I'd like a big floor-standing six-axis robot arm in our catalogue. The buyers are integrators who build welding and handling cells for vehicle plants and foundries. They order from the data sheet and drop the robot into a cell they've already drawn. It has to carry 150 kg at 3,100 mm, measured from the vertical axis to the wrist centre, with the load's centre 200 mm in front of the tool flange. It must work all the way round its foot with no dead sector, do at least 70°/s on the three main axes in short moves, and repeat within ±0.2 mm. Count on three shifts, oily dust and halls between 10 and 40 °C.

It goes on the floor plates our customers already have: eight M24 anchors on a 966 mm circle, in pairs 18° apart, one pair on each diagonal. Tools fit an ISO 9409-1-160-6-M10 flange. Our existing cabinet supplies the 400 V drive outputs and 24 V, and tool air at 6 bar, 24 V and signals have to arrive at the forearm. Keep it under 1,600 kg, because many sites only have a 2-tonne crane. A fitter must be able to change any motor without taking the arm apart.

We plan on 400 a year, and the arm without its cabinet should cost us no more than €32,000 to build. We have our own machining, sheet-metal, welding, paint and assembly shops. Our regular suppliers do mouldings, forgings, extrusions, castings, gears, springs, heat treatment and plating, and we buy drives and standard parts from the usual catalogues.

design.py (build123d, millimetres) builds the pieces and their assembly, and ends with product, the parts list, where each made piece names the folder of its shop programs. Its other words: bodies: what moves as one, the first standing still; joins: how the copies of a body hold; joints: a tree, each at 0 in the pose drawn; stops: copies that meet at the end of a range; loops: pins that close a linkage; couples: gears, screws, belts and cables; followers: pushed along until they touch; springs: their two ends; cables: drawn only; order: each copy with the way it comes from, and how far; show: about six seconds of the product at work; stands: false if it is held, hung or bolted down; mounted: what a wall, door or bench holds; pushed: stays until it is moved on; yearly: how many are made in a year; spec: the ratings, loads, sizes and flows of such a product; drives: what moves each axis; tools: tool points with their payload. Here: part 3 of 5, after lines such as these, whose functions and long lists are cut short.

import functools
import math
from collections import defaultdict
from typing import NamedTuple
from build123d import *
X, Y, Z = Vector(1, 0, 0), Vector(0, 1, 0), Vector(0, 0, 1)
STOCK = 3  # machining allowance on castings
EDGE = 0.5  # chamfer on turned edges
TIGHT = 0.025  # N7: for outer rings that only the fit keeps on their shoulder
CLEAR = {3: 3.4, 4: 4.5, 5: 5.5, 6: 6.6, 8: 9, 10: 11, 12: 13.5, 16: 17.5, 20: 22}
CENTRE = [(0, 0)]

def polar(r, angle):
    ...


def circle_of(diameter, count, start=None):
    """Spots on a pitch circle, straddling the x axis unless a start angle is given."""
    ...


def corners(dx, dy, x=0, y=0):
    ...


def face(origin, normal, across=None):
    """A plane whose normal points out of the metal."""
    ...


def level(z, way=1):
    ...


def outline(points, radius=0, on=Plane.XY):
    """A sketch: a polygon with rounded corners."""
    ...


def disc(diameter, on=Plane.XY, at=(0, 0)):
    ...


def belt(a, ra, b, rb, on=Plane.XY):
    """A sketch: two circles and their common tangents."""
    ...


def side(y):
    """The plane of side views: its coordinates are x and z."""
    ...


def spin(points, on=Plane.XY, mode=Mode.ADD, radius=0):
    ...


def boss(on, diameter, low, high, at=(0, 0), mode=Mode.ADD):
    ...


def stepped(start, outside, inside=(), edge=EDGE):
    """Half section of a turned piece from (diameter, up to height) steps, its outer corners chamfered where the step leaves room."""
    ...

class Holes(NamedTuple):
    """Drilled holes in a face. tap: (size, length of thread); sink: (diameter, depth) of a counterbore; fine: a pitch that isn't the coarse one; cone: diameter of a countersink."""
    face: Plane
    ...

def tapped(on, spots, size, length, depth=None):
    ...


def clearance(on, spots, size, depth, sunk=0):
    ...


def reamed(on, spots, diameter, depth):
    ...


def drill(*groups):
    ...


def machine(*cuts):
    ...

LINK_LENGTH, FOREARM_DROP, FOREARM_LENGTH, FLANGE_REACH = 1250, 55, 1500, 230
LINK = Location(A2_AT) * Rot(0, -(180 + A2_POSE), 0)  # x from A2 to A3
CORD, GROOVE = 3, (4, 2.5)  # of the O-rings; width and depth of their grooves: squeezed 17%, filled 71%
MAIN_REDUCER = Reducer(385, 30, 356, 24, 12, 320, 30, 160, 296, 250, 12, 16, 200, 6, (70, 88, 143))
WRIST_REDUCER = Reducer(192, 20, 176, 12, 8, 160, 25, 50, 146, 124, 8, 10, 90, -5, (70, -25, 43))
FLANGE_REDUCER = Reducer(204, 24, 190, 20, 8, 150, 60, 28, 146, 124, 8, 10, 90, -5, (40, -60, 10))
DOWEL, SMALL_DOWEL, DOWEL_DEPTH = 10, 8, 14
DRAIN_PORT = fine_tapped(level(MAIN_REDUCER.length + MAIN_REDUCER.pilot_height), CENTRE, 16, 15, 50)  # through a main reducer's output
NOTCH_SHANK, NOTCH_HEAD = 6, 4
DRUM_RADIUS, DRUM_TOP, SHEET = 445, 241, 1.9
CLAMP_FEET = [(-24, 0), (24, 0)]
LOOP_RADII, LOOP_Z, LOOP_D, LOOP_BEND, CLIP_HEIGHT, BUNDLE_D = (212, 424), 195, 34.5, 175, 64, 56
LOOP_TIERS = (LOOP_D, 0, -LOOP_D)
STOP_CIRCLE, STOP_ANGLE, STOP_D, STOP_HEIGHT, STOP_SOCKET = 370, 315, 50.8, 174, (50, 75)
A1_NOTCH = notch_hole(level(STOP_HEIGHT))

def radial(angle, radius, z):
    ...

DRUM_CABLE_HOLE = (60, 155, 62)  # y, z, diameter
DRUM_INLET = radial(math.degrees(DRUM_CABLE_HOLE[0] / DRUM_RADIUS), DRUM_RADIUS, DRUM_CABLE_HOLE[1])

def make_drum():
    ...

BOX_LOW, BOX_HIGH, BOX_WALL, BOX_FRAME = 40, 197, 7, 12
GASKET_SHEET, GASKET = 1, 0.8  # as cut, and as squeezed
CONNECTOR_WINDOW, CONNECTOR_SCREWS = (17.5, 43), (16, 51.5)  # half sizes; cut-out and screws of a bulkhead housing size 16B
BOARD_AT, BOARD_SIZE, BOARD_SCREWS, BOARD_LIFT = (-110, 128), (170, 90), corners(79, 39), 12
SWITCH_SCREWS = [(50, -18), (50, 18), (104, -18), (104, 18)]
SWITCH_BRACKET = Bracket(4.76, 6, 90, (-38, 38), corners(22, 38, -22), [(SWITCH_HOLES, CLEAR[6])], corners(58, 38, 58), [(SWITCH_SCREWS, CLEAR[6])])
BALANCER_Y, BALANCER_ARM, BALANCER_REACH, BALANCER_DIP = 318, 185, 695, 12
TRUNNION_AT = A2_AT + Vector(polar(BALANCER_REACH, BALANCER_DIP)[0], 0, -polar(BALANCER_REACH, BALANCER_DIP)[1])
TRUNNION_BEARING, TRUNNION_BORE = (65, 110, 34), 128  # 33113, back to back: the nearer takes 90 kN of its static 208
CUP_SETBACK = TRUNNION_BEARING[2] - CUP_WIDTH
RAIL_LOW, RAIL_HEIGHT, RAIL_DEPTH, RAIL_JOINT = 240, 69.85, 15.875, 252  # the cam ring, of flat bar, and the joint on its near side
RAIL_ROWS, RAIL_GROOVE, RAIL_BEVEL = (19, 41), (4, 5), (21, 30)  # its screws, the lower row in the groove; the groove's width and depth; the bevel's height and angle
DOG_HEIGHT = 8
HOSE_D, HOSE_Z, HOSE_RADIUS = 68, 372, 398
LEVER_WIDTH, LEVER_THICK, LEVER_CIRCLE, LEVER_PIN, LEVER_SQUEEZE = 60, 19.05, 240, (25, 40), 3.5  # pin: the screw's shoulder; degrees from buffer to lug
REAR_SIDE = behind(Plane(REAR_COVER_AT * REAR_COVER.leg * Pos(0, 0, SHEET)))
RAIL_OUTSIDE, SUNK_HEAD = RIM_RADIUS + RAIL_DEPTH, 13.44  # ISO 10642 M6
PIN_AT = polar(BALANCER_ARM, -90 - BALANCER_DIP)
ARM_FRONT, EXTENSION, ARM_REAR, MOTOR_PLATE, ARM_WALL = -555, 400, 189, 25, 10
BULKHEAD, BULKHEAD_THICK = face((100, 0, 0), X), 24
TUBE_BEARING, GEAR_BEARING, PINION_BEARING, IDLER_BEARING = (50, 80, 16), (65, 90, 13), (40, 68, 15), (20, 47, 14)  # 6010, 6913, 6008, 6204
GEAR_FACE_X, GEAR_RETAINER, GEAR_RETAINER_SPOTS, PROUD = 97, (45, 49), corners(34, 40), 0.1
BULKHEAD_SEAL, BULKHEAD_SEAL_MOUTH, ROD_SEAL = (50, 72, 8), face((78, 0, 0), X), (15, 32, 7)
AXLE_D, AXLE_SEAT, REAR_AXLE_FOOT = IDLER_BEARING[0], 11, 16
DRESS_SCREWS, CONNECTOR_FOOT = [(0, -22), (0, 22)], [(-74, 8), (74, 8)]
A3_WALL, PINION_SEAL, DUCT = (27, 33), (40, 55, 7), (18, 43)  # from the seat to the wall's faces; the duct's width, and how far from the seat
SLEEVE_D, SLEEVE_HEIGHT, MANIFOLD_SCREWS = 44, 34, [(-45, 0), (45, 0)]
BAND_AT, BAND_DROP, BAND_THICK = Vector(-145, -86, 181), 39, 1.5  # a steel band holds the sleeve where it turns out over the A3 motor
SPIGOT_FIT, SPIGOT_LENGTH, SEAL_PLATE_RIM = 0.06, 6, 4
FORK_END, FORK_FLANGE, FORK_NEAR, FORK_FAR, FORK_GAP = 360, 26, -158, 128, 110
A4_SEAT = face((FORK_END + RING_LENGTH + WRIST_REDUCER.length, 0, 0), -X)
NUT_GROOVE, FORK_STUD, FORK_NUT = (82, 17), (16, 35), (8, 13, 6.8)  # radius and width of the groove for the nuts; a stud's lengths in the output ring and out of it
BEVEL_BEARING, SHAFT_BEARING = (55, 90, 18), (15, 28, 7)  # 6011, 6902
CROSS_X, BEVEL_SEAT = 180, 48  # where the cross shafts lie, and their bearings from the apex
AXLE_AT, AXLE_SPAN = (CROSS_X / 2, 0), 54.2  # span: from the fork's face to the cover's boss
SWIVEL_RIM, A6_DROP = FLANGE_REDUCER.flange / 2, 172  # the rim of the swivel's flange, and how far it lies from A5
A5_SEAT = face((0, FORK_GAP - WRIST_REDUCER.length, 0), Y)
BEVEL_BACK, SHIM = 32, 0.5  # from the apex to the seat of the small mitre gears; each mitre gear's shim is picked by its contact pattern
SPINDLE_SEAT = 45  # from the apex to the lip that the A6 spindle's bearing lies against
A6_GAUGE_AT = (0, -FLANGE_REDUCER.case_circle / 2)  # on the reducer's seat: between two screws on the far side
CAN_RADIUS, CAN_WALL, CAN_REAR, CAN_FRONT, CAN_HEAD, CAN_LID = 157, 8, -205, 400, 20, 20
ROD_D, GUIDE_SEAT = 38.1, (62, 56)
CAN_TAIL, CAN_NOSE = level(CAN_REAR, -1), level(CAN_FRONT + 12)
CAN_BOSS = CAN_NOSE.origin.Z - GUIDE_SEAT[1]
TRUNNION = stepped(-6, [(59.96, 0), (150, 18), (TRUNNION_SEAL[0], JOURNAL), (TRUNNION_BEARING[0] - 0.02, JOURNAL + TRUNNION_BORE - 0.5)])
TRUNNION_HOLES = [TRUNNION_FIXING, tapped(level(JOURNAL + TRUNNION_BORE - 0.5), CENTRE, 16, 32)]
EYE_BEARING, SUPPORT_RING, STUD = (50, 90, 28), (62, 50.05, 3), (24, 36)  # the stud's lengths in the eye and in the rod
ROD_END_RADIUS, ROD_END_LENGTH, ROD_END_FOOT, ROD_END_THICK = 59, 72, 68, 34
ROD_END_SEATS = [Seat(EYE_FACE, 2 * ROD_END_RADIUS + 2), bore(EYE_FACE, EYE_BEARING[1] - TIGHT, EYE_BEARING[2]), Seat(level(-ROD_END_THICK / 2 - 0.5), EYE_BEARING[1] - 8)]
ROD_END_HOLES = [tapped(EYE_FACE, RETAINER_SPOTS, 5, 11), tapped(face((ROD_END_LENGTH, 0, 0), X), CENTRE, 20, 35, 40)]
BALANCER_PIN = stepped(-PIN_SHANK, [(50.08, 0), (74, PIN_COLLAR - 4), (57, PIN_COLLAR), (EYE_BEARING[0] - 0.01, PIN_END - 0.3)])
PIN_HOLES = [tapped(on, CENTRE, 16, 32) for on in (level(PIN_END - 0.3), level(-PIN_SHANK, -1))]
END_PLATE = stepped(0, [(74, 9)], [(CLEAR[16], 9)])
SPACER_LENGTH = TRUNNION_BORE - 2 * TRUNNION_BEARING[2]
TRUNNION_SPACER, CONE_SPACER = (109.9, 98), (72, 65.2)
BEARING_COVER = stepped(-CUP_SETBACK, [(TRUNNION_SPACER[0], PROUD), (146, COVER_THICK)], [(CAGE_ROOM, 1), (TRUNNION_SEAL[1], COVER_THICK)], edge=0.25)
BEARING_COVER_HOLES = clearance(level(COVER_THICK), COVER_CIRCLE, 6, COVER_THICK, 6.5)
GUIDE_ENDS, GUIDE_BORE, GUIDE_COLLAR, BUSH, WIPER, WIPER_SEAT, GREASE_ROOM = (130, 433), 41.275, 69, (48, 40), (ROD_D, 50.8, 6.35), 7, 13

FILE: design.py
BUSH_STARTS = (GUIDE_ENDS[0] + WIPER_SEAT, GUIDE_ENDS[1] - WIPER_SEAT - GREASE_ROOM - BUSH[1])
GUIDE_TUBE = stepped(GUIDE_ENDS[0], [(60, CAN_BOSS), (GUIDE_SEAT[0] + 0.07, CAN_NOSE.origin.Z), (GUIDE_COLLAR, GUIDE_ENDS[1])],
                     [(WIPER[1], BUSH_STARTS[0]), (BUSH[0], BUSH_STARTS[0] + BUSH[1]), (GUIDE_BORE, BUSH_STARTS[1]), (BUSH[0], GUIDE_ENDS[1] - WIPER_SEAT), (WIPER[1], GUIDE_ENDS[1])])
GUIDE_NIPPLE = tapped(radial(90, GUIDE_COLLAR / 2, GUIDE_ENDS[1] - WIPER_SEAT - GREASE_ROOM / 2), CENTRE, 6, 14, 16)
ROD_BUSH = stepped(0, [(BUSH[0] + 0.06, BUSH[1])], [(ROD_D + 0.15, BUSH[1])])
BUSH_GROOVE = (4, ROD_D / 2 + 1)  # width, and how far from the axis
ROD_LENGTH = 598
ROD_HOLES = [tapped(on, CENTRE, 20, STUD[1] + 4) for on in (level(ROD_LENGTH), level(0, -1))]
# Together 57 N/mm, and 20 to 32 kN over the stroke, at 430 to 750 MPa; at their shortest they keep the gaps of EN 13906. With the payload 240 mm
# in front of the flange they leave A2 4.7 of its rated 5.2 kNm at most; A3 then holds 4.35 of its 4.4.
# Off the robot the rod end lands on the guide tube and holds them, 5 mm short of the shortest span, and the lid is then free;
# a jack screw in the lid's plug hole brings the eye onto its pin.
SPRINGS = {"Outer spring": (280, 23.812, 9, 510), "Middle spring": (222, 20.637, 10, 370), "Inner spring": (171, 15.875, 12.5, 355)}  # outside, stock wire, coils, how far pressed as drawn
SPRING_STEP, PLATE_SEAT = 12, -14
SPRING_PILOTS = [round(outside - 2 * wire - 1.5) for outside, wire, _, _ in SPRINGS.values()]
PLATE_BACK, PLATE_NOSE = PLATE_SEAT - 18, PLATE_SEAT + 3 * SPRING_STEP
SPRING_PLATE_STEPS = [(d, PLATE_SEAT + k * SPRING_STEP) for k, d in enumerate((282, *SPRING_PILOTS))]
SPRING_PLATE = stepped(PLATE_BACK, SPRING_PLATE_STEPS, [(33, -18), (CLEAR[20], 0), (ROD_D + 0.2, PLATE_NOSE)])
SPRING_PLATE_HOLLOW = [(35, PLATE_BACK - 9), (37, 0), (56, 0), (108, PLATE_BACK + 3), (110, PLATE_BACK - 9)]  # cored out under the steps
BALANCER_PIN_AT = (LINK * Pos(PIN_AT[0], BALANCER_Y, PIN_AT[1])).position
BALANCER_PIVOT = TRUNNION_AT + Y * BALANCER_Y
BALANCER_SPAN = (BALANCER_PIN_AT - BALANCER_PIVOT).length
BALANCER_WAY = (BALANCER_PIN_AT - BALANCER_PIVOT).normalized()
ROD_START = BALANCER_SPAN - ROD_END_LENGTH - ROD_LENGTH
SPRING_SEATS = {name: (ROD_START + PLATE_SEAT + k * SPRING_STEP, CAN_FRONT - CAN_HEAD - k * SPRING_STEP) for k, name in enumerate(SPRINGS)}


def turned(section, *holes):
    with BuildPart() as p:
        spin(section)
        if holes:
            drill(*holes)
    return p.part


def tube(outside, inside, low, high):
    return [(inside / 2, low), (outside / 2, low), (outside / 2, high), (inside / 2, high)]


def ring_of(outside, inside, length):
    return stepped(0, [(outside, length)], [(inside, length)])


def make_trunnion():
    return turned(TRUNNION, *TRUNNION_HOLES)


def make_balancer_pin():
    return turned(BALANCER_PIN, *PIN_HOLES)


def make_end_plate():
    return turned(END_PLATE)


def make_trunnion_spacer():
    return turned(ring_of(*TRUNNION_SPACER, SPACER_LENGTH))


def make_cone_spacer():
    return turned(ring_of(*CONE_SPACER, SPACER_LENGTH))


def make_bearing_cover():
    return turned(BEARING_COVER, BEARING_COVER_HOLES)


def make_guide_tube():
    return turned(GUIDE_TUBE, GUIDE_NIPPLE)


def make_rod_bush():
    width, reach = BUSH_GROOVE
    with BuildPart() as p:
        spin(ROD_BUSH)
        extrude(outline(corners(reach / 2, width / 2, reach / 2)), BUSH[1], mode=Mode.SUBTRACT)
    return p.part


def rod_end_plan(on):
    """A sketch: the eye, and its tangents to the foot that bears on the rod."""
    foot = Vector(ROD_END_LENGTH, ROD_END_FOOT / 2)
    leaves = math.degrees(math.atan2(foot.Y, foot.X) + math.acos(ROD_END_RADIUS / foot.length))
    arc = [Vector(*polar(ROD_END_RADIUS, a)) for a in (leaves, 180, -leaves)]
    run = [arc[2], Vector(foot.X, -foot.Y), foot, arc[0]]
    sketch = Face(Wire([Edge.make_three_point_arc(*arc), *[Edge.make_line(a, b) for a, b in zip(run, run[1:])]]))
    return on * sketch.fillet_2d(2, sketch.vertices().group_by(Axis.X)[-1])


def rod_end_casting():
    """With stock under the eye, on its foot and in its cored bore."""
    low = level(-ROD_END_THICK / 2 - STOCK)
    with BuildPart() as p:
        extrude(rod_end_plan(low), ROD_END_THICK + STOCK)
        extrude(outline(corners(STOCK, ROD_END_FOOT / 2 - 2, ROD_END_LENGTH), 2, low), ROD_END_THICK + STOCK)
        extrude(disc(ROD_END_SEATS[2].d - 2 * STOCK, low), ROD_END_THICK + STOCK, mode=Mode.SUBTRACT)
    return p.part


def make_rod_end():
    with BuildPart() as p:
        extrude(rod_end_plan(Plane.XY), ROD_END_THICK / 2, both=True)
        machine(*ROD_END_SEATS)
        drill(*ROD_END_HOLES)
    return p.part


def make_pull_rod():
    return turned(tube(ROD_D, 0, 0, ROD_LENGTH), *ROD_HOLES)


def spring_plate_casting():
    """With stock on both faces and on the springs' seats."""
    with BuildPart() as p:
        spin(stepped(PLATE_BACK - STOCK, [(d + 2 * STOCK * bool(k), end + STOCK) for k, (d, end) in enumerate(SPRING_PLATE_STEPS)], edge=1))
        spin(SPRING_PLATE_HOLLOW, mode=Mode.SUBTRACT, radius=4)
    return p.part


def make_spring_plate():
    with BuildPart() as p:
        spin(SPRING_PLATE)
        spin(SPRING_PLATE_HOLLOW, mode=Mode.SUBTRACT, radius=4)
    return p.part


def coil(name):
    outside, wire, _, _ = SPRINGS[name]
    low, high = SPRING_SEATS[name]
    return turned(tube(outside, outside - 2 * wire, 0, high - low))


def make_outer_spring():
    return coil("Outer spring")


def make_middle_spring():
    return coil("Middle spring")


def make_inner_spring():
    return coil("Inner spring")


# ---------------------------------------------------------------- gears and shafts

BACKLASH, KEY_PLAY = 0.16, 0.07  # the keyways of hubs are D10, so that they slide onto their keys
KEYS = {15: (5, 3, 2), 24: (8, 4, 3), 25: (8, 2.5, 2.5), 32: (10, 5, 3), 50: (14, 4, 2)}  # by shaft: width, depth in the shaft, height above it; DIN 6885, low form on tubes


class Teeth(NamedTuple):
    module: float
    count: int
    low: float
    high: float

    @property
    def outside(self):
        return self.module * (self.count + 2)


class Keyway(NamedTuple):
    shaft: float
    low: float
    high: float

    @property
    def width(self):
        return KEYS[self.shaft][0] + KEY_PLAY

    @property
    def reach(self):
        return self.shaft / 2 + KEYS[self.shaft][2] + 0.3


def tooth_gap(module, count):
    """One flank of a gap that is centred on x, from the root to beyond the tip: 20 degree involute."""
    pitch, pressure = module * count / 2, math.radians(20)
    base, root = pitch * math.cos(pressure), pitch - 1.25 * module
    involute = lambda a: math.tan(a) - a
    half = lambda r: (math.pi * module / 4 + BACKLASH / 2) / pitch - involute(pressure) + involute(math.acos(min(base / r, 1)))
    start = max(base, root + 0.4 * module)
    radii = [start + (pitch + 1.25 * module - start) * k / 4 for k in range(5)]
    return [polar(root, math.degrees(half(start) - 0.12 * module / root)), *[polar(r, math.degrees(half(r))) for r in radii]]


def hob(t):
    flank = [Vector(*q) for q in tooth_gap(t.module, t.count)]
    other = [Vector(q.X, -q.Y) for q in flank]
    gap = Face(Wire([Edge.make_line(other[0], flank[0]), Edge.make_line(*flank[:2]), Edge.make_spline(flank[1:]), Edge.make_line(flank[-1], other[-1]),
                     Edge.make_spline(other[:0:-1]), Edge.make_line(*other[1::-1])]))
    extrude([Pos(0, 0, t.low) * Rot(0, 0, (k + 0.5) * 360 / t.count) * gap for k in range(t.count)], t.high - t.low, dir=Z, mode=Mode.SUBTRACT)


def broach(k):
    extrude(outline(corners(k.reach / 2, k.width / 2, k.reach / 2), on=level(k.low)), k.high - k.low, mode=Mode.SUBTRACT)


def keyseat(shaft, middle, length):
    width, depth, _ = KEYS[shaft]
    ends = [(0, middle + s * (length - width) / 2) for s in (-1, 1)]
    extrude(belt(ends[0], width / 2, ends[1], width / 2, Plane.YZ.offset(shaft / 2 - depth)), depth + 2, dir=X, mode=Mode.SUBTRACT)


class Gear(NamedTuple):
    """A turned blank from start: outside and inside steps, teeth, a keyway, a keyseat (shaft, middle, length), the diameters that are ground, and a set screw's hole."""
    start: float
    outside: list
    inside: list
    teeth: Teeth
    keyway: Keyway = None
    seat: tuple = None
    ground: tuple = ()
    set_screw: Holes = None


def gear(g):
    with BuildPart() as p:
        spin(stepped(g.start, g.outside, g.inside))
        hob(g.teeth)
        if g.keyway:
            broach(g.keyway)
        if g.seat:
            keyseat(*g.seat)
        if g.set_screw:
            drill(g.set_screw)
    return p.part


MODULE, REAR_TEETH, WRIST_TEETH, GEAR_WIDTH = 2.5, 32, 36, 20
REAR_BLANK, WRIST_BLANK = MODULE * (REAR_TEETH + 2), MODULE * (WRIST_TEETH + 2)
REAR_PLANES, WRIST_PLANES = (102, 125), (136, 159)  # where the two trains begin: x in the arm, y in the fork
PINION_TEETH = Teeth(2, 17, 160, 195)
INPUT_PINION = Gear(5, [(48, 66), (PINION_SEAL[0], 143), (26, 160), (PINION_TEETH.outside, 195)], [(32.01, 52), (0, 195)], PINION_TEETH, Keyway(32, 5, 46), ground=(32.01, PINION_SEAL[0]),
                    set_screw=tapped(radial(180, 24, 28), CENTRE, 6, 12, 14))
PINION_BORE = 32
# A wrist pinion lies between the shoulder of its bearing's seat and that of the motor's shaft, which its nose meets before it can touch the motor's face
MOTOR_X, PINION_NOSE, PINION_FLOAT = ARM_REAR + GASKET + MOTOR_PLATE, 30, 0.6
PINION_END = MOTOR_X - PINION_FLOAT
WRIST_PINION = Gear(85, [(40.02, 100), (46, 102), (REAR_BLANK, 145), (42, 210), (PINION_NOSE, PINION_END)], [(PINION_BORE, 150), (24.03, PINION_END)], Teeth(MODULE, REAR_TEETH, 102, 145),
                    Keyway(24, 150, PINION_END), ground=(40.02, 24.03))
# The A4 gear runs in the bulkhead and the A5 gear in the A4 gear, each in a bearing of its own. The three long shafts are fast in the wrist only:
# they slide on their keys in these gears and in the coupling, so the forearm is free to grow 0.4 mm as it warms, and the wrist draws out forward
# once the middle motor and the key under its coupling are off.
NESTED_SEAT, NESTED_BORE, ROD_SEAL_SEAT = 110, 62 - TIGHT, 145 - ROD_SEAL[2]
A4_GEAR = Gear(80, [(65.01, GEAR_FACE_X), (71, 102), (REAR_BLANK, 122)], [(50.01, NESTED_SEAT), (NESTED_BORE, 122)], Teeth(MODULE, REAR_TEETH, 102, 122), Keyway(50, 80, NESTED_SEAT), ground=(65.01, 50.01, NESTED_BORE))
A5_GEAR = Gear(NESTED_SEAT, [(40.01, 122), (46, 125), (REAR_BLANK, 145)], [(25.01, ROD_SEAL_SEAT), (ROD_SEAL[1], 145)], Teeth(MODULE, REAR_TEETH, 125, 145),
               Keyway(25, NESTED_SEAT, ROD_SEAL_SEAT), ground=(40.01, 25.01, ROD_SEAL[1]))
REAR_IDLER = Gear(0, [(REAR_BLANK, GEAR_WIDTH)], [(46.98, 14), (42, GEAR_WIDTH)], Teeth(MODULE, REAR_TEETH, 0, GEAR_WIDTH), ground=(46.98,))
WRIST_IDLER = Gear(0, [(WRIST_BLANK, GEAR_WIDTH)], [(46.98, 14), (42, GEAR_WIDTH)], Teeth(MODULE, WRIST_TEETH, 0, GEAR_WIDTH), ground=(46.98,))
# The thin bearings' fits, 0.01 tight, take up to 0.008 of the clearance for each ring. The 6902, tight on both, has C4 (0.018 or more); the 6705, tight on its shaft, C3 (0.011)
THIN_FIT, SHAFT_SEATS = 0.01, (BEVEL_BACK + SHAFT_BEARING[2], 149)  # over nominal; the shoulders between a bevel shaft's two bearings
THIN_BORE = SHAFT_BEARING[1] - THIN_FIT
CROSS_GEAR = Gear(40, [(25.02, 66), (55.02, 128), (63, 136), (WRIST_BLANK, 156)], [(17, 146), (22, SHAFT_SEATS[1]), (THIN_BORE, 156)], Teeth(MODULE, WRIST_TEETH, 136, 156),
                  seat=(25, 53, 22), ground=(25.02, 55.02, THIN_BORE))
A5_INPUT_GEAR = Gear(BEVEL_BACK, [(50.02, A5_SEAT.origin.Y + WRIST_REDUCER.hub[2]), (55, 136), (WRIST_BLANK, 156)], [(THIN_BORE, SHAFT_SEATS[0]), (22, SHAFT_SEATS[1]), (THIN_BORE, 156)],
                     Teeth(MODULE, WRIST_TEETH, 136, 156), seat=(50, 70, 40), ground=(50.02, THIN_BORE))
A6_GEAR = Gear(156, [(19, 159), (WRIST_BLANK, 179)], [(15.01, 179)], Teeth(MODULE, WRIST_TEETH, 159, 179), Keyway(15, 156, 179), ground=(15.01,))


def make_input_pinion():
    return gear(INPUT_PINION)


def make_wrist_pinion():
    return gear(WRIST_PINION)


def make_a4_gear():
    return gear(A4_GEAR)


def make_a5_gear():
    return gear(A5_GEAR)


def make_rear_idler():
    return gear(REAR_IDLER)


def make_wrist_idler():
    return gear(WRIST_IDLER)


def make_cross_gear():
    return gear(CROSS_GEAR)


def make_a5_input_gear():
    return gear(A5_INPUT_GEAR)


def make_a6_gear():
    return gear(A6_GEAR)


class Shaft(NamedTuple):
    """Along z from start: outside and inside steps, keyseats (shaft, middle, length), the diameters that are ground, and a hole in the end."""
    start: float
    outside: list
    inside: list
    seats: list
    ground: tuple
    end_hole: Holes = None


SHAFT_EDGE = 0.25  # all that the wheel takes; the bores that the shafts enter have the lead-in


def shaft(s):
    with BuildPart() as p:
        spin(stepped(s.start, s.outside, s.inside, SHAFT_EDGE))
        for seat in s.seats:
            keyseat(*seat)
        if s.end_hole:
            drill(s.end_hole)
    return p.part


APEX = CROSS_X - FOREARM_LENGTH  # x in the arm of the mitre gears' apex
A4_FRONT = A4_SEAT.origin.X - FOREARM_LENGTH - 41
# A ball bearing steadies the A5 tube in the A4 tube. Two bronze bushes, bonded on the ground A6 rod before it goes in, turn with it and steady
# it in the A5 tube's precision-drawn, greased bore: the three first whirl at 4000 rpm, and run to 3000
STEADY, WHIRL_BUSHES, WHIRL_BUSH = A4_FRONT + 183, (-815, -330), (17, 15.02, 20)
A4_SHAFT = Shaft(A4_FRONT, [(50.02, A4_FRONT + 67), (50.8, A4_FRONT + 70), (49.97, NESTED_SEAT - 2)], [(32.02, STEADY + 7), (31.75, NESTED_SEAT - 2)],
                 [(50, A4_FRONT + 33, 40), (50, 95, 20)], (50.02, 49.97, 32.02))
A4_HARD = (A4_FRONT + 66, 80)  # hardened in one pass, from one lip seal's track to the other's
A5_SHAFT = Shaft(APEX + 40, [(25.02, APEX + 66), (25.4, STEADY), (25 + THIN_FIT, STEADY + 6), (24.97, ROD_SEAL_SEAT - 2)], [(17.2, ROD_SEAL_SEAT - 2)],
                 [(25, APEX + 53, 22), (25, 123, 20)], (25.02, 25 + THIN_FIT, 24.97))
A6_SHAFT = Shaft(APEX + 14, [(15 + THIN_FIT, APEX + SHAFT_SEATS[0]), (15.875, APEX + 45), (14.97, 173)], [], [(15, APEX + 23.5, 16), (15, 163, 16)], (15 + THIN_FIT, 14.97))
A6_HARD = (ROD_SEAL_SEAT - 4, ROD_SEAL_SEAT + 12)  # hardened under the A5 gear's lip seal
BEVEL_KEYS = [(15, 23.5, 16), (15, 168.5, 16)]
BEVEL_SHAFT = Shaft(14, [(15 + THIN_FIT, SHAFT_SEATS[0]), (16.6, SHAFT_SEATS[1]), (14.99, 178.5)], [], BEVEL_KEYS, (15 + THIN_FIT, 14.99), tapped(level(178.5), CENTRE, 6, 13))
A6_SPINDLE = Shaft(14, [(15 + THIN_FIT, BEVEL_BACK), (19, SPINDLE_SEAT), (15 + THIN_FIT, SPINDLE_SEAT + SHAFT_BEARING[2]), (14.97, 179)], [], BEVEL_KEYS, (15 + THIN_FIT, 14.97))
# Each idler axle is pressed in at its foot, and its tip slides into the cover or the motor plate; spacers fill the span to 0.2
AXLE_COLLAR, AXLE_FITS, REAR_SPAN = (27, 8), (AXLE_D + 0.04, AXLE_D, AXLE_D - 0.03), ARM_REAR + GASKET - BULKHEAD.origin.X
IDLER_AXLE, REAR_IDLER_AXLE = [Shaft(-foot, [(AXLE_FITS[0], 0), AXLE_COLLAR, (AXLE_FITS[1], span - 2), (AXLE_FITS[2], span + AXLE_SEAT - 1)], [], [], AXLE_FITS)
                               for foot, span in ((AXLE_SEAT - 0.5, AXLE_SPAN), (REAR_AXLE_FOOT, REAR_SPAN))]
STOP_PIN = Shaft(-STOP_SOCKET[1], [(STOP_SOCKET[0] + 0.04, 0), (STOP_D, STOP_HEIGHT)], [], [], (STOP_SOCKET[0] + 0.04,), A1_NOTCH)


def make_a4_shaft():
    return shaft(A4_SHAFT)


def make_a5_shaft():
    return shaft(A5_SHAFT)


def make_a6_shaft():
    return shaft(A6_SHAFT)


def make_bevel_shaft():
    return shaft(BEVEL_SHAFT)


def make_a6_spindle():
    return shaft(A6_SPINDLE)


AXLE_STACK = 45  # from an axle's seat to the end of the second train's bearing
LONG_SPACER, SHORT_SPACER, END_SPACER = [ring_of(AXLE_COLLAR[0], AXLE_D + 0.1, length) for length in (23, 9, REAR_SPAN - AXLE_STACK - 0.2)]
INPUT_SLEEVE = ring_of(89.9, 82, FORK_END - SPIGOT_LENGTH - CROSS_X - BEVEL_SEAT - BEVEL_BEARING[2])
CROSS_SLEEVE = ring_of(89.9, 82, FORK_FAR - BEVEL_SEAT - 2 * BEVEL_BEARING[2])
SLEEVE_FOOT = A6_DROP - FLANGE_REDUCER.spigot_length  # it stands on the A6 reducer's case, and takes the mitre gear's thrust off the bearing's outer ring
SPINDLE_SLEEVE = stepped(SPINDLE_SEAT + SHAFT_BEARING[2], [(27.9, SLEEVE_FOOT - 10), (46, SLEEVE_FOOT)], [(23, SLEEVE_FOOT - 4), (37, SLEEVE_FOOT)])
GAUGE_NOTCH = [(0, -NOTCH_SHANK), (2.5, -NOTCH_SHANK), (3.01, EDGE - NOTCH_SHANK), (3.01, 0), (7, 0), (7, NOTCH_HEAD - EDGE), (7 - EDGE, NOTCH_HEAD), (0, NOTCH_HEAD)]
NOTCH_POINT = Holes(level(NOTCH_HEAD), CENTRE, 6, 0.5)
WRIST_TRUNNION = stepped(0, [(84, 8), (59.97, 52), (TUBE_BEARING[0] - 0.02, 68)], [(30, 68)])  # g6: this bearing floats, the A5 reducer locates the swivel
GAUGE_GUARD = [(4.5, 0), (32, 0), (33, 1), (33, 5), (26, 11), (14, 12), (14, 2), (4.5, 2)]


def make_idler_axle():
    return shaft(IDLER_AXLE)


def make_rear_idler_axle():
    return shaft(REAR_IDLER_AXLE)


def make_stop_pin():
    return shaft(STOP_PIN)


def make_end_spacer():
    return turned(END_SPACER)


def make_long_spacer():
    return turned(LONG_SPACER)


def make_short_spacer():
    return turned(SHORT_SPACER)


def make_input_sleeve():
    return turned(INPUT_SLEEVE)


def make_cross_sleeve():
    return turned(CROSS_SLEEVE)


def make_spindle_sleeve():
    return turned(SPINDLE_SLEEVE)


def make_gauge_notch():
    return turned(GAUGE_NOTCH, NOTCH_POINT)


def make_wrist_trunnion():
    return turned(WRIST_TRUNNION)


def make_gauge_guard():
    return turned(GAUGE_GUARD)


# ---------------------------------------------------------------- bought parts

HEADS = {3: (5.5, 2.5), 4: (7, 3), 5: (8.5, 4), 6: (10, 5), 8: (13, 6), 10: (16, 8), 12: (18, 10), 16: (24, 14), 20: (30, 17)}  # ISO 4762: head, key
BUTTONS = {5: (9.5, 2.75, 3), 6: (10.5, 3.3, 4), 8: (14, 4.4, 5), 10: (17.5, 5.5, 6)}  # ISO 7380: head, height, key


def hexagon(across, on=Plane.XY):
    return outline(circle_of(across / math.cos(math.radians(30)), 6, 0), on=on)


def make_screw(standard, size, length):
    r = size / 2
    shank = [(0, -length), (r - 0.5, -length), (r, 0.5 - length), (r, 0)]
    with BuildPart() as p:
        if standard == "ISO4017":
            spin([*shank, (0, 0)])
            extrude(hexagon(16), 6.4)
        elif standard == "ISO10642":
            spin([*shank[:-1], (r, r - SUNK_HEAD / 2), (SUNK_HEAD / 2, 0), (0, 0)])
            extrude(hexagon(4), -2.5, mode=Mode.SUBTRACT)
        else:
            head, high, key = BUTTONS[size] if standard == "ISO7380" else (HEADS[size][0], size, HEADS[size][1])
            crown = [(head / 2, 0.15 * high), (0.4 * head, 0.6 * high), (0.65 * key, high)] if standard == "ISO7380" else [(head / 2, 0.9 * high), (head / 2 - 0.1 * high, high)]
            spin([*shank, (head / 2, 0), *crown, (0, high)])
            extrude(hexagon(key, level(high)), -0.55 * high, mode=Mode.SUBTRACT)
    return p.part

SET_SCREW = 8  # length
GEAR_WASHER = (18, 6.4, 1.6)


def make_set_screw():
    with BuildPart() as p:
        spin([(0, -SET_SCREW), (2.4, -SET_SCREW), (3, 0.6 - SET_SCREW), (3, 0), (0, 0)])
        extrude(hexagon(3), -3, mode=Mode.SUBTRACT)
    return p.part


def make_nut(size, across, high):
    with BuildPart() as p:
        extrude(hexagon(across), high)
        boss(Plane.XY, size, 0, high, mode=Mode.SUBTRACT)
    return p.part


def make_ring(outside, inside, high):
    return turned(tube(outside, inside, 0, high))


def make_o_ring(inside):
    with BuildPart() as p:
        Torus((inside + CORD) / 2, CORD / 2)
    return p.part


def make_shaft_seal(on_shaft, outside, width, press=0.3):
    """DIN 3760; the lip is open toward +z, and the rubber jacket is over size."""
    r, rim = on_shaft / 2, outside / 2 + 0.04
    return turned([(r + 1, 0), (rim, 0), (rim, width), (rim - 2, width), (rim - 2, 2), (r + 2.5, 2), (r + 2.5, width - 1), (r + 0.5, width - 1), (r - press, width - 2)])


def make_dowel(length, diameter=DOWEL):
    return turned(stepped(0, [(diameter, length)], edge=1))


# A joint is centred by its spigot, or by one round dowel, and clocked by diamond pins. Their heads are relieved toward that centre and bear
# on two narrow lands, so they go in although the holes of the two pieces differ by 0.2 in their distance from it
PIN_PRESS, PIN_PLAY, DIAMOND = 0.012, 0.06, (0.35, 0.64)  # the shank is m6; the head's play; half its diagonals, in diameters


def make_diamond_pin(length, shank, diameter=DOWEL, *holes):
    """Its shank lies from z = 0 up, and the relief of its head along x."""
    r, head = (diameter + PIN_PRESS) / 2, (diameter - PIN_PLAY) / 2
    x, y = (diameter * share for share in DIAMOND)
    with BuildPart() as p:
        spin([(0, shank), (head, shank), (head, length - 1), (head - 1, length), (0, length)])
        extrude(outline([(x, 0), (0, y), (-x, 0), (0, -y)]), length, mode=Mode.INTERSECT)
        spin([(0, 0), (r - 1, 0), (r, 1), (r, shank), (0, shank)])
        drill(*holes)
    return p.part


def make_diamond_pull_pin():
    """Tapped, to be drawn."""
    return make_diamond_pin(28, 16, DOWEL, tapped(level(0, -1), CENTRE, 6, 10, 13))


def make_stud():  # DIN 976
    return turned(stepped(0, [(20, sum(STUD))], edge=1.5))


def make_fork_stud():  # DIN 835; z = 0 is the end of the thread that is screwed in
    return turned(stepped(-FORK_STUD[0], [(8, FORK_STUD[1])], edge=0.8))


def make_key(on_shaft, length):
    width, depth, rise = KEYS[on_shaft]
    with BuildPart() as p:
        extrude(belt((0, (width - length) / 2), width / 2, (0, (length - width) / 2), width / 2, Plane.YZ.offset(on_shaft / 2 - depth)), depth + rise, dir=X)
    return p.part


BEARINGS = {6010: TUBE_BEARING, 6008: PINION_BEARING, 6011: BEVEL_BEARING, 6204: IDLER_BEARING, 6902: SHAFT_BEARING, 6705: (25, 32, 4), 6908: (40, 62, 12),
            6913: GEAR_BEARING, 22210: EYE_BEARING, 33113: TRUNNION_BEARING}


def make_bearing_ring(size, outer):
    """The inner ring carries the row of balls or rollers, which runs in the outer ring's track."""
    d, big, width = size
    play, back = (0.05, big / 2) if outer else (0, d / 2)
    land, track = (d / 2 + k * (big - d) + play for k in (0.16, 0.34))
    low, high = 0.3 * width - play, 0.7 * width + play
    row = [] if size == IDLER_BEARING else [(land, low), (track, low), (track, high), (land, high)]
    return turned([(back, 0), (land, 0), *row, (land, width), (back, width)])


def make_taper_ring(outer):
    """The cup, or the cone with its rollers. z = 0 is the cone's back face; the cup's lies at the full width."""
    d, big, width = TRUNNION_BEARING
    track = lambda z, play=0: (44 + (width - z) * math.tan(math.radians(14.5)) - play, z)
    if outer:
        return turned([track(CUP_SETBACK), (big / 2, CUP_SETBACK), (big / 2, width), track(width)])
    return turned([(d / 2, 0), (46, 0), (46, 3), track(5, 0.03), track(width - 3, 0.03), (39, width - 2), (39, width), (d / 2, width)])


def motor_stations(m):
    """z of the motor's inside: the ends of the stator, the brake and the resolver."""
    return -m.thick - 16, -0.62 * m.length, -0.8 * m.length, 14 - m.length


def make_motor(m):
    half, notch = m.flange / 2 - 3, m.pitch_circle / 2 / math.sqrt(2) - HEADS[m.screw][0] / 2 - 3
    quarter = [(half, notch - 6), (notch, notch), (notch - 6, half)]
    body = [Rot(0, 0, 90 * k) * Pos(*q) for k in range(4) for q in quarter]
    front, stator, brake, resolver = motor_stations(m)
    with BuildPart() as p:
        extrude(outline(corners(m.flange / 2, m.flange / 2), 12), -m.thick)
        extrude(outline([(q.position.X, q.position.Y) for q in body], 3, level(-m.thick)), m.thick + stator - 8)
        extrude(outline([(q.position.X * 0.97, q.position.Y * 0.97) for q in body], 3, level(stator - 8)), brake - stator + 8)
        loft([outline(circle_of(2 * half * k, 8), 8, level(z)) for k, z in ((1.02, brake), (0.98, 6 - m.length), (0.92, -m.length))], ruled=True)
        extrude([disc(0.5 * half, level(-m.length), spot) for spot in circle_of(2 * half, 4)], 24, mode=Mode.SUBTRACT)  # scallops for the end cover's screws
        for spot in circle_of(1.64 * half, 4):
            boss(level(24 - m.length), 8.5, -5, 1, spot)
            extrude(hexagon(4, Plane(Pos(*spot, 19 - m.length))), 3, mode=Mode.SUBTRACT)
        spin([(0, -m.length - 12), (17, -m.length - 12), (22, -m.length - 6), (23, 1 - m.length), (0, 1 - m.length)])
        spin([(0, 0), (m.pilot / 2 - 0.02, 0), (m.pilot / 2 - 0.02, 3), (m.pilot / 2 - 0.8, 3.5), (0, 3.5)])
        for x, y, z, d in m.sockets:  # angled sockets
            boss(face((0, y, z), X), d + 2, half - 22, x + d / 2)
            boss(face((x, y, z), m.plug_way), d - 4, 0, 22)
        journal = m.shaft / 2 + 4.03
        spin([(0, 5), (journal, 5), (journal, front), (0.25 * m.flange + 1, front), (0.25 * m.flange + 1, stator), (journal, stator), (journal, stator - 10),
              (0.33 * m.flange, stator - 10), (0.33 * m.flange, brake), (30, brake), (30, resolver), (0, resolver)], mode=Mode.SUBTRACT)
        spin(tube(m.o_ring[0] + 2 * GROOVE[0], m.o_ring[0], -GROOVE[1], 1), mode=Mode.SUBTRACT)
        drill(clearance(level(0), m.spots, m.screw, m.thick)._replace(depth=m.thick + 0.1))
    return p.part


def make_rotor(m):
    front, stator, brake, resolver = motor_stations(m)
    journal, (width, rise, length) = m.shaft + 8, m.key
    with BuildPart() as p:
        spin(stepped(resolver + 2, [(28, brake + 2), (journal, stator + 0.1), (m.flange / 2, front - 0.1), (journal, 0), (m.shaft, m.shaft_length)]))
        extrude(belt((0, 7 + width / 2), width / 2, (0, 7 + length - width / 2), width / 2, Plane.YZ), m.shaft / 2 + rise, dir=X)
    return p.part


def make_brake(m):
    _, stator, brake, _ = motor_stations(m)
    return turned(tube(0.66 * m.flange, m.shaft + 9, brake, stator - 11))


def make_resolver(m):
    _, _, brake, resolver = motor_stations(m)
    return turned(tube(60, 29, resolver, brake - 4))


def make_plug(diameter):
    return turned(stepped(0, [(diameter, 18), (diameter - 2, 50), (diameter - 1, 62), (diameter - 8, 72)], [(diameter - 4, 6), (0, 72)]))


def reducer_waist(r):
    """Radius of the carrier, and of the ring of pins between the two main bearings with its ends."""
    span = r.length + r.spigot_length
    return min(r.output, r.spigot - 12) / 2 - 0.5, min(r.output, r.spigot - 12) / 2 - 12, 0.3 * span - r.spigot_length, 0.62 * span - r.spigot_length


def reducer_threads(r):
    output = tapped(level(r.length), r.output_spots, r.output_screw, min(2 * r.output_screw, 30), min(2 * r.output_screw, 30) + 2)
    return output, tapped(level(0, -1), r.case_spots, r.case_screw, r.thick, r.thick + 1) if r is FLANGE_REDUCER else None


def make_reducer_case(r):
    carrier, pins, low, high = reducer_waist(r)
    nose, spigot, back = max(r.spigot, r.output + 14) / 2, r.spigot / 2 - 0.06, -r.spigot_length
    with BuildPart() as p:
        spin([(carrier + 0.05, back + 4), (r.hub[0] / 2 - 2.95, back + 4), (r.hub[0] / 2 - 2.95, back), (spigot - 1, back), (spigot, back + 1), (spigot, 0), (r.flange / 2, 0), (r.flange / 2, r.thick),
              (nose, r.thick), (nose, r.length - 3), (r.output / 2 + 4, r.length - 3), (r.output / 2 + 4, r.length - 9), (carrier + 0.05, r.length - 9),
              (carrier + 0.05, high), (pins + 0.05, high), (pins + 0.05, low), (carrier + 0.05, low)])
        spin(tube(r.spigot + 2, r.o_ring[0], r.o_ring[1] - GROOVE[0] / 2, r.o_ring[1] + GROOVE[0] / 2), mode=Mode.SUBTRACT)
        drill(reducer_threads(r)[1] or clearance(level(r.thick), r.case_spots, r.case_screw, r.thick)._replace(depth=r.thick + 0.1))
        if r is WRIST_REDUCER:
            drill(reamed(level(r.thick), r.case_dowels, SMALL_DOWEL, r.thick + 0.1))
            extrude([disc(16, level(back), spot) for spot in circle_of(116, 6)], 4, mode=Mode.SUBTRACT)  # grease ways
        if r is FLANGE_REDUCER:
            drill(Holes(level(r.thick), [A6_GAUGE_AT], 7.5, r.thick + 0.1))
    return p.part


def make_reducer_seal(r):
    return turned(tube(r.output + 8, r.output - 1.2, r.length - 8.9, r.length - 3))


def make_reducer_output(r):
    carrier, pins, low, high = reducer_waist(r)
    hub, hub_low, hub_high = r.hub
    way, back = hub / 2 - 6, 4.1 - r.spigot_length
    pilot = [(r.pilot / 2 - 0.04 * math.copysign(1, r.pilot_height), r.length + h) for h in (0, r.pilot_height)]
    through = r is WRIST_REDUCER
    front = [(way, r.length + r.pilot_height), (way, hub_high + 0.05)] if through else [(0, r.length + r.pilot_height), (0, hub_high + 0.05)]
    rear = [(hub / 2 + 0.05, hub_low - 0.05), (way, hub_low - 0.05), (way, back)] if hub_low > back + 1 else [(hub / 2 + 0.05, back)]
    with BuildPart() as p:
        spin([(carrier, back), (carrier, low - 0.05), (pins, low - 0.05), (pins, high + 0.05), (carrier, high + 0.05), (carrier, r.length - 8.95), (r.output / 2, r.length - 8.95),
              (r.output / 2, r.length), *pilot, *front, (hub / 2 + 0.05, hub_high + 0.05), *rear])
        drill(reducer_threads(r)[0], reamed(level(r.length), r.dowel_spots, DOWEL, DOWEL_DEPTH))
        if r is MAIN_REDUCER:
            drill(DRAIN_PORT)
    return p.part


def make_reducer_input(r, on_shaft=None):
    """The first stage: it takes the pinion's teeth, or a keyed shaft."""
    hub, low, high = r.hub
    stub = [(hub - 6, low + 4.05)] if low <= 1 - r.spigot_length else []
    with BuildPart() as p:
        spin(stepped(low, [*stub, (hub, high)], [(on_shaft or 2 * (17 - 2) + 0.4, high)]))
        if on_shaft:
            broach(Keyway(on_shaft, low, high))
        else:
            t = PINION_TEETH
            tooth = [(14, -1.85), (17, -1.62), (19.4, -0.62), (19.4, 0.62), (17, 1.62), (14, 1.85)]
            extrude([Rot(0, 0, k * 360 / t.count) * outline(tooth, on=level(low)) for k in range(t.count)], high - low, mode=Mode.SUBTRACT)
    return p.part


class Mitre(NamedTuple):
    """Straight mitre gear; its apex is the origin and it lies along +z."""
    module: float
    count: int
    face: float
    hub: list  # radius, z
    keyway: Keyway


MITRE_LAPPED = 0.07  # a flank: ground and lapped pairs run closer than hobbed gears
SMALL_MITRE = Mitre(2, 20, 8, [(13, 23), (13, 30), (9.5, 30), (9.5, BEVEL_BACK - SHIM), (7.49, BEVEL_BACK - SHIM), (7.49, 14)], Keyway(15, 10, 40))
LARGE_MITRE = Mitre(2.5, 32, 14, [(31.5, 44), (31.5, BEVEL_SEAT - SHIM), (27.51, BEVEL_SEAT - SHIM), (27.51, 66), (12.5, 66), (12.5, 39), (THIN_BORE / 2, 39), (THIN_BORE / 2, BEVEL_BACK)], Keyway(25, 39, 70))


def make_mitre(g):
    pitch, slant = g.module * g.count / 2, math.sqrt(0.5)
    toe = 1 - g.face * slant / pitch
    heel = lambda rise, k=1: (k * (pitch + rise * slant), k * (pitch - rise * slant))
    flank = [(x - pitch / slant, y) for x, y in tooth_gap(g.module, g.count / slant)]
    flank = [flank[0], flank[1], flank[3], (flank[5][0] + 0.3, flank[5][1] + 0.15)]
    gap = [(h, y - MITRE_LAPPED) for h, y in flank] + [(h, MITRE_LAPPED - y) for h, y in reversed(flank)]
    ends = [Face(Wire.make_polygon([(heel(h, k)[0], k * y, heel(h, k)[1]) for h, y in gap])) for k in (0.9 * toe, 1.1)]
    cutter = Solid.make_loft([e.outer_wire() for e in ends], True)
    with BuildPart() as p:
        spin([heel(-1.6 * g.module, toe), heel(g.module, toe), heel(g.module), heel(-1.7 * g.module), *g.hub])
        add([Rot(0, 0, (k + 0.5) * 360 / g.count) * cutter for k in range(g.count)], mode=Mode.SUBTRACT)
        broach(g.keyway)
    return p.part


COUPLING_SCREW = tapped(radial(180, 21, 194), CENTRE, 6, 10, 11)


def make_coupling():
    with BuildPart() as p:
        spin(stepped(150, [(42, 210)], [(15.01, 174), (24.02, 210)]))
        drill(COUPLING_SCREW)
        broach(Keyway(15, 150, 174))
        broach(Keyway(24, 174, 210))
    return p.part


EYE_BOLTS = {10: (25, 17), 20: (40, 30)}  # DIN 580: eye, length of thread


def make_eye_bolt(size):
    eye, length = EYE_BOLTS[size]
    with BuildPart() as p:
        spin([(0, -length), (size / 2, -length), (size / 2, 0), (eye / 2, 0), (eye / 2, 0.15 * eye), (0.3 * eye, 0.38 * eye), (0, 0.38 * eye)])
        with Locations(Location((0, 0, 0.9 * eye), (90, 0, 0))):
            Torus(0.7 * eye, 0.2 * eye)
    return p.part


def make_fill_plug():  # DIN 908
    with BuildPart() as p:
        spin(stepped(-12, [(16, 0), (21, 3)]))
        extrude(hexagon(8, level(3)), -7, mode=Mode.SUBTRACT)
    return p.part


def make_taper_plug():
    with BuildPart() as p:
        spin(stepped(-9, [(16, -1)]))
        extrude(hexagon(8, level(-1)), -4, mode=Mode.SUBTRACT)
    return p.part


DRAIN_HOSE, HOSE_END = 14, 32


def make_hose_end():
    with BuildPart() as p:
        spin(stepped(-12, [(16, 0), (21, 2), (DRAIN_HOSE + 3, HOSE_END)]))
        extrude(hexagon(22, level(2)), 7)
        boss(Plane.XY, 8, -12, HOSE_END, mode=Mode.SUBTRACT)
    return p.part


def make_oil_union():
    with BuildPart() as p:
        spin(stepped(-12, [(16, 0), (21, 3), (15, 110), (20, 128), (10, 132)]))
        for low, high in ((3, 11), (100, 107), (112, 126)):
            extrude(hexagon(22, level(low)), high - low)
    return p.part


def make_cartridge(reach, across=17):
    """Its sprung pin, drawn back, ends `reach` under the seat."""
    with BuildPart() as p:
        spin([(0, -reach), (1.5, 1.5 - reach), (1.5, 3 - reach), (3.2, 3 - reach), (3.2, -9), (4, -9), (4, 0), (across / 2 - 1, 0), (across / 2 - 1, 14), (across / 2 - 2, 15), (0, 15)])
        extrude(hexagon(across), 8)
    return p.part


def make_buffer(diameter, height, stud):
    r = diameter / 2
    return turned([(0, -1.25 * stud), (stud / 2, -1.25 * stud), (stud / 2, 0), (r, 0), (r, height - 2), (r - 2, height), (0, height)])


def make_shoulder_screw():  # ISO 7379; z = 0 is under its head
    with BuildPart() as p:
        spin(stepped(-LEVER_PIN[1] - 27, [(20, -LEVER_PIN[1]), (LEVER_PIN[0] - 0.03, 0), (36, 16)]))
        extrude(hexagon(12, level(16)), -9, mode=Mode.SUBTRACT)
    return p.part


def make_grease_nipple():  # DIN 71412 A
    with BuildPart() as p:
        spin([(0, -5.5), (3, -5.5), (3, 3), (2, 5), (3.25, 7.5), (2, 10.5), (0, 10.5)])
        extrude(hexagon(7), 3)
    return p.part


def make_standoff():
    with BuildPart() as p:
        extrude(hexagon(5.5), BOARD_LIFT)
        boss(Plane.XY, 3, -5, 0)
        boss(level(BOARD_LIFT), 3, -7, 0, mode=Mode.SUBTRACT)
    return p.part


def make_heavy_connector():
    """Bulkhead housing size 16B with its insert, hinged cover and locking lever."""
    with BuildPart() as p:
        extrude(outline(corners(21.5, 56.5), 4), 4)
        extrude(outline(corners(21.5, 46.5), 5), 30)
        extrude(outline(corners(23.5, 47.5), 6, level(30)), 44, taper=4)
        extrude(outline(corners(15, 42), 2), -14)
        extrude(outline([(-27, -44), (27, -44), (27, 44), (-27, 44)], 3, level(14)), 6)
        boss(face((0, -44, 34), X), 10, -27, 27)
        drill(Holes(level(4), corners(*CONNECTOR_SCREWS), CLEAR[4], 4.1))
    return p.part


SWITCH_BODY, SWITCH_LID, SWITCH_END = (24, 118, -46, 74, 58), 5, 3  # low, high, near, far, thick; its lid, and the cover of its terminals
SWITCH_OUTLET = face((92, 58, 0), -Z)
SWITCH_THREADS = tapped(level(0, -1), SWITCH_SCREWS, 6, 14)
SWITCH_END_THREADS = tapped(side(SWITCH_BODY[2]), [(x, 22) for x in (58, 106)], 6, 11)


def make_range_switch():
    """Two inductive sensors in one housing; z is its height above the bracket, toward the cam ring, and x points up."""
    low, high, near, far, thick = SWITCH_BODY
    with BuildPart() as p:
        extrude(outline([(near, 0), (far, 0), (far, thick - 8), (far - 8, thick), (near, thick)], 3, Plane.YZ.offset(low)), high - low, dir=X)
        for z in RAIL_ROWS:
            boss(level(thick), 18, 0, 6, (RAIL_LOW + z - 5 - BOX_HIGH - SWITCH_BRACKET.radius - SWITCH_BRACKET.thick, 0))
        extrude([outline(corners(3, 26, x, thick / 2), 2, side(far + 3)) for x in (44, 71, 98)], 4, dir=-Y)  # ribs
        extrude(hexagon(22, SWITCH_OUTLET), 6)
        spin(stepped(0, [(19, 15), (13, 18)]), SWITCH_OUTLET)
        drill(SWITCH_THREADS, SWITCH_END_THREADS)
    return p.part


def make_switch_lid():
    _, high, near, far, thick = SWITCH_BODY
    with BuildPart() as p:
        extrude(outline([(near - SWITCH_END, -4), (far + 2, -4), (far + 2, thick - 6), (far - 6, thick + 2), (near - SWITCH_END, thick + 2)], 5, Plane.YZ.offset(high)), SWITCH_LID, dir=X)
        chamfer(p.faces().sort_by(Axis.X)[-1].edges(), 2)
    return p.part


def make_switch_cover():
    low, high, near, _, thick = SWITCH_BODY
    with BuildPart() as p:
        extrude(outline([(low + 22, 4), (high - 2, 4), (high - 2, thick - 4), (low + 22, thick - 4)], 6, side(near)), SWITCH_END)
        drill(clearance(side(near - SWITCH_END), SWITCH_END_THREADS.spots, 6, SWITCH_END))
    return p.part


ANGLED_PLUG = (19, 30)  # height of its outlet above the wall, and how far that stands out


def make_angled_plug():
    """Socket M16 for a wall with its angled plug, which looks along x."""
    high, reach = ANGLED_PLUG
    with BuildPart() as p:
        spin(stepped(-10, [(16, 0), (17, high + 7)]))
        extrude(hexagon(19), 4)
        spin(stepped(0, [(14, reach - 10), (16, reach)]), face((0, 0, high), X))
    return p.part


def make_trip_dog():
    """Its screw spreads its tongue in the ring's groove; z points outward, x up."""
    with BuildPart() as p:
        extrude(outline([(-14, -2), (14, -2), (14, 2), (8, DOG_HEIGHT), (-8, DOG_HEIGHT), (-14, 2)], on=Plane.YZ.offset(-14)), 40, dir=X)
        spin(tube(2 * RAIL_OUTSIDE, 0, -20, 30), Plane((0, 0, -RAIL_OUTSIDE), Y, X), Mode.SUBTRACT)
        extrude(outline(corners(RAIL_GROOVE[0] / 2, 12), on=level(1 - RAIL_GROOVE[1])), RAIL_GROOVE[1])
        extrude(hexagon(3, level(DOG_HEIGHT)), -3, mode=Mode.SUBTRACT)
    return p.part


def make_grommet():
    """Edge protection in the drum's cable hole; it bends to the drum."""
    hole = DRUM_CABLE_HOLE[2]
    with BuildPart() as p:
        boss(DRUM_INLET, hole + 3.6, -9, 5)
        spin(tube(2 * DRUM_RADIUS + 4, 2 * (DRUM_RADIUS - SHEET) - 4, 0, DRUM_TOP), mode=Mode.INTERSECT)
        add(make_drum(), mode=Mode.SUBTRACT)
        boss(DRUM_INLET, BUNDLE_D + 1, -9, 5, mode=Mode.SUBTRACT)
    return p.part


# The lines of the harness, (diameter, place): up, and sideways. The three thickest lie one above the other.
BUNDLE = {("A3", 0): (13, (0, 0)), ("A4", 0): (10, polar(12.5, 30)), ("A5", 0): (10, polar(12.5, 150)), ("A6", 0): (10, polar(12.5, 270)),
          ("A3", 1): (6, polar(17, 300)), ("A4", 1): (6, polar(17, 60)), ("A5", 1): (6, polar(17, 120)), ("A6", 1): (6, polar(17, 240)),
          ("A1", 0): (13, (21.3, 0)), ("A2", 0): (13, (-21.3, 0)), ("A1", 1): (6, (0, 22)), ("A2", 1): (6, (0, -22))}
AIR_HOSE, TOOL_CABLE, EARTH_WIRE = (10, polar(12.5, 90)), (9, polar(12.5, 210)), (7, polar(12.5, 330))
# What each tube of the A1 loop holds, from the top, and the places in a tube; its thickest line lies in the bend's neutral plane
LOOP_LINES = [[BUNDLE["A1", 0], BUNDLE["A4", 0], EARTH_WIRE, BUNDLE["A4", 1], BUNDLE["A3", 1]],
              [BUNDLE["A3", 0], AIR_HOSE, BUNDLE["A6", 0], BUNDLE["A1", 1], BUNDLE["A2", 1]],
              [BUNDLE["A2", 0], BUNDLE["A5", 0], TOOL_CABLE, BUNDLE["A5", 1], BUNDLE["A6", 1]]]
TUBE_PLACES = [(6, 0), (-5.5, 5.5), (-5.5, -5.5), (3, 10), (3, -10)]
LOOP_PLACES = {place: (tier + (-high if tier < 0 else high), aside)
               for tier, lines in zip(LOOP_TIERS, LOOP_LINES) for (_, place), (high, aside) in zip(lines, TUBE_PLACES)}


def make_harness_seal():
    """Cast onto the harness, and squeezed into the hole of the junction box; z = 0 is the box's outside."""
    with BuildPart() as p:
        spin([(0, -3), (34, -3), (34, 0), (BUNDLE_D / 2 + 2, 0), (BUNDLE_D / 2 + 2, BOX_FRAME), (0, BOX_FRAME)])
        extrude([disc(d, level(-3), (aside, high)) for d, (high, aside) in [*BUNDLE.values(), AIR_HOSE, TOOL_CABLE, EARTH_WIRE]], BOX_FRAME + 3, mode=Mode.SUBTRACT)
    return p.part


def make_gland():  # M16 x 1.5
    with BuildPart() as p:
        spin([(0, -8), (8, -8), (8, 3.5), (7.6, 3.5), (7.6, 5.5), (10.6, 5.5), (10.6, 19), (10, 20), (7.6, 25), (0, 25)])
        extrude(hexagon(19), 3.5)
        boss(Plane.XY, 10, -8, 25, mode=Mode.SUBTRACT)
    return p.part


LUG_THICK, LOCK_WASHER = 1.5, (15, 8.4, 0.8)


def make_earth_lug():
    with BuildPart() as p:
        extrude(belt((0, 0), 8, (0, 14), 4), LUG_THICK)
        boss(face((0, 0, 4), Y), 8, 12, 28)
        boss(Plane.XY, 8.4, 0, LUG_THICK, mode=Mode.SUBTRACT)
    return p.part


MANIFOLD_HEIGHT, MANIFOLD_PORTS = 26, (-27, -7, 12, 31)


def make_air_manifold():
    with BuildPart() as p:
        extrude(outline(corners(52, 13), 2), MANIFOLD_HEIGHT)
        for x, way in [(0, Y), *[(x, -Y) for x in MANIFOLD_PORTS]]:
            boss(face((x, 0, MANIFOLD_HEIGHT / 2), way), 17, 12, 22)
        drill(clearance(level(MANIFOLD_HEIGHT), MANIFOLD_SCREWS, 6, MANIFOLD_HEIGHT, 6))
    return p.part


VALVE_PORT, VALVE_STEM, REGULATOR_X, GAUGE_D = 58, 112, 74, 44  # heights of the air's way and of the lever; where the regulator stands


def make_air_valve():
    """Ball valve on a foot, with a filter regulator, the stub for its gauge and the inlet's nipple in line behind it."""
    port, regulator = face((0, 0, VALVE_PORT), X), face((REGULATOR_X, 0, VALVE_PORT), Z)
    with BuildPart() as p:
        extrude(outline(corners(20, 40), 4), 6)
        extrude(outline(corners(24, 20), 8), VALVE_PORT + 22)
        chamfer(p.faces().sort_by(Axis.Z)[-1].edges(), 4)
        spin(stepped(VALVE_PORT, [(30, VALVE_STEM - 18), (20, VALVE_STEM)], edge=1))
        spin(stepped(0, [(26, 104), (15, 122), (11, 126), (13, 132)], edge=1), port)
        for start, across in ((24, 32), (103, 24)):
            extrude(hexagon(across, port.offset(start)), 12)
        extrude(outline(corners(28, 26), 7, regulator), 22, both=True)
        spin([(0, -54), (10, -54), (19, -46), (22, -22), (24, 22), (17, 34), (0, 34)], regulator, radius=2)  # bowl and spring dome
        boss(face(regulator.origin, -Y), 14, 0, 32)
        boss(face((0, 0, 44), Y), 17, 19, 24)  # outlet
        drill(Holes(level(6), [(0, -30), (0, 30)], CLEAR[6], 6.1))
    return p.part


def make_valve_lever():
    with BuildPart() as p:
        spin(stepped(0, [(22, 12)], edge=1))
        extrude(outline([(-8, 8), (9, 8), (7, 24), (-6, 36), (-27, 41), (-27, 34), (-12, 25)], 2, Plane.XZ), 7, both=True)
    return p.part


def make_regulator_knob():
    with BuildPart() as p:
        spin(stepped(0, [(32, 20)], edge=2))
        extrude([disc(5, at=spot) for spot in circle_of(34, 10)], 20, mode=Mode.SUBTRACT)
    return p.part


def make_air_gauge():
    return turned([(0, 0), (GAUGE_D / 2 - 4, 0), (GAUGE_D / 2, 4), (GAUGE_D / 2, 18), (GAUGE_D / 2 - 3, 18), (GAUGE_D / 2 - 3, 15), (0, 15)])


def make_connector_base():
    with BuildPart() as p:
        extrude(outline(corners(64, 26), 5), 42)
        extrude(outline(corners(84, 12, 0, 8), 5), 6)
        extrude(outline(corners(66, 6, 0, -20), 3), -30)
        extrude(outline(corners(56, 19), 4, level(6)), 40, mode=Mode.SUBTRACT)
        boss(face((64, -6, 26), X), 26, -2, 3)
        drill(Holes(level(6), CONNECTOR_FOOT, CLEAR[8], 6.1))
    return p.part


def make_hose_socket():
    """Holder for the tool's hose package; z = 0 bears on the bracket."""
    return turned(stepped(-16, [(16, 0), (58, 76), (72, 84)], [(0, 40), (48, 84)], edge=1))


def make_connector_hood():
    with BuildPart() as p:
        extrude(outline(corners(64, 26), 5), 56, taper=2)
        extrude(outline(corners(56, 19), 4), -8)
        extrude([disc(10, side(-30), (x, 10)) for x in (-40, 40)], -60)
        boss(face((-58, 0, 32), -X), 30, 0, 24)
    return p.part


def make_fitting():
    """Bulkhead fitting M16 with an elbow; z = 0 bears on the bracket."""
    with BuildPart() as p:
        extrude(hexagon(22), 10)
        spin(stepped(-52, [(11, -36), (14, -24), (16, 0)]))
        boss(Plane.XY, 13, 10, 44)
        with Locations((0, 0, 44)):
            Sphere(7.5)
    return p.part


HOSE_ROUTE = [(306, 424, 366), (290, 412, 368), (272, HOSE_RADIUS, HOSE_Z), (250, 408, 372), (226, 428, 374), (203, 438, 376), (180, 424, 376), (165, 406, 373),
              (150, HOSE_RADIUS, HOSE_Z), (135, 404, 373), (123, 440, 394), (118, 456, 450)]  # angle, radius, height
HOSE_MOUTH = REAR_SIDE.from_local_coords((45, -62, 0))


def hose_path():
    out = REAR_SIDE.z_dir
    points = [HOSE_MOUTH - out * 6, HOSE_MOUTH + out * 24 - X * 5, HOSE_MOUTH + out * 70 - X * 44 - Z * 12, *[Vector(*polar(r, a), z) for a, r, z in HOSE_ROUTE]]
    return Edge.make_spline(points, [out, Z], scale=False)


def make_hose():
    path = hose_path()
    rings = round(path.length / 6)
    across = lambda t, d: Edge.make_circle(d / 2, Plane(path @ t, Z.cross(path % t), path % t))
    loop = [across(k / rings, HOSE_D - 6 * (k % 2)) for k in range(rings + 1)] + [across(1 - k / 70, HOSE_D - 11) for k in range(71)]
    return Solid(Shell([Face.make_surface_from_curves(a, b) for a, b in zip(loop, loop[1:] + loop[:1])])).fix()


def make_clip(diameter, height):
    """A latching clip; the hose runs along x."""
    with BuildPart() as p:
        extrude(outline(corners(34, 14), 5), 6)
        boss(face((0, 0, height), X), diameter + 14, -13, 13)
        extrude(outline(corners(13, 9), on=level(height + diameter / 2 + 4)), 12)
        extrude(outline(corners(13, 9)), height - diameter / 2 - 2)
        boss(face((0, 0, height), X), diameter - 1, -14, 14, mode=Mode.SUBTRACT)
        drill(Holes(level(6), CLAMP_FEET, CLEAR[8], 6.1))
    return p.part


def make_harness_clip():
    """A split clip for the three tubes of the A1 loop, which run along x."""
    top, *_, bottom = tubes = [(0, CLIP_HEIGHT + tier) for tier in LOOP_TIERS]
    with BuildPart() as p:
        extrude(outline(corners(34, 14), 5), 6)
        extrude(belt(bottom, LOOP_D / 2 + 7, top, LOOP_D / 2 + 7, Plane.YZ), 13, both=True)
        extrude(outline(corners(13, 9)), bottom[1])
        extrude([disc(LOOP_D - 1, Plane.YZ, spot) for spot in tubes], 14, both=True, mode=Mode.SUBTRACT)
        drill(Holes(level(6), CLAMP_FEET, CLEAR[8], 6.1))
    return p.part


def make_sleeve_band():
    """A P-clip; z = 0 bears on its pad, and the sleeve runs along y."""
    with BuildPart() as p:
        extrude(belt((0, 0), 7, (BAND_DROP - SLEEVE_D / 2 - 2, 0), 7), BAND_THICK)
        boss(face((BAND_DROP, 0, 0), Y), SLEEVE_D + 2 * BAND_THICK, -7.5, 7.5)
        boss(face((BAND_DROP, 0, 0), Y), SLEEVE_D, -8, 8, mode=Mode.SUBTRACT)
        boss(Plane.XY, CLEAR[6], 0, BAND_THICK, mode=Mode.SUBTRACT)
    return p.part
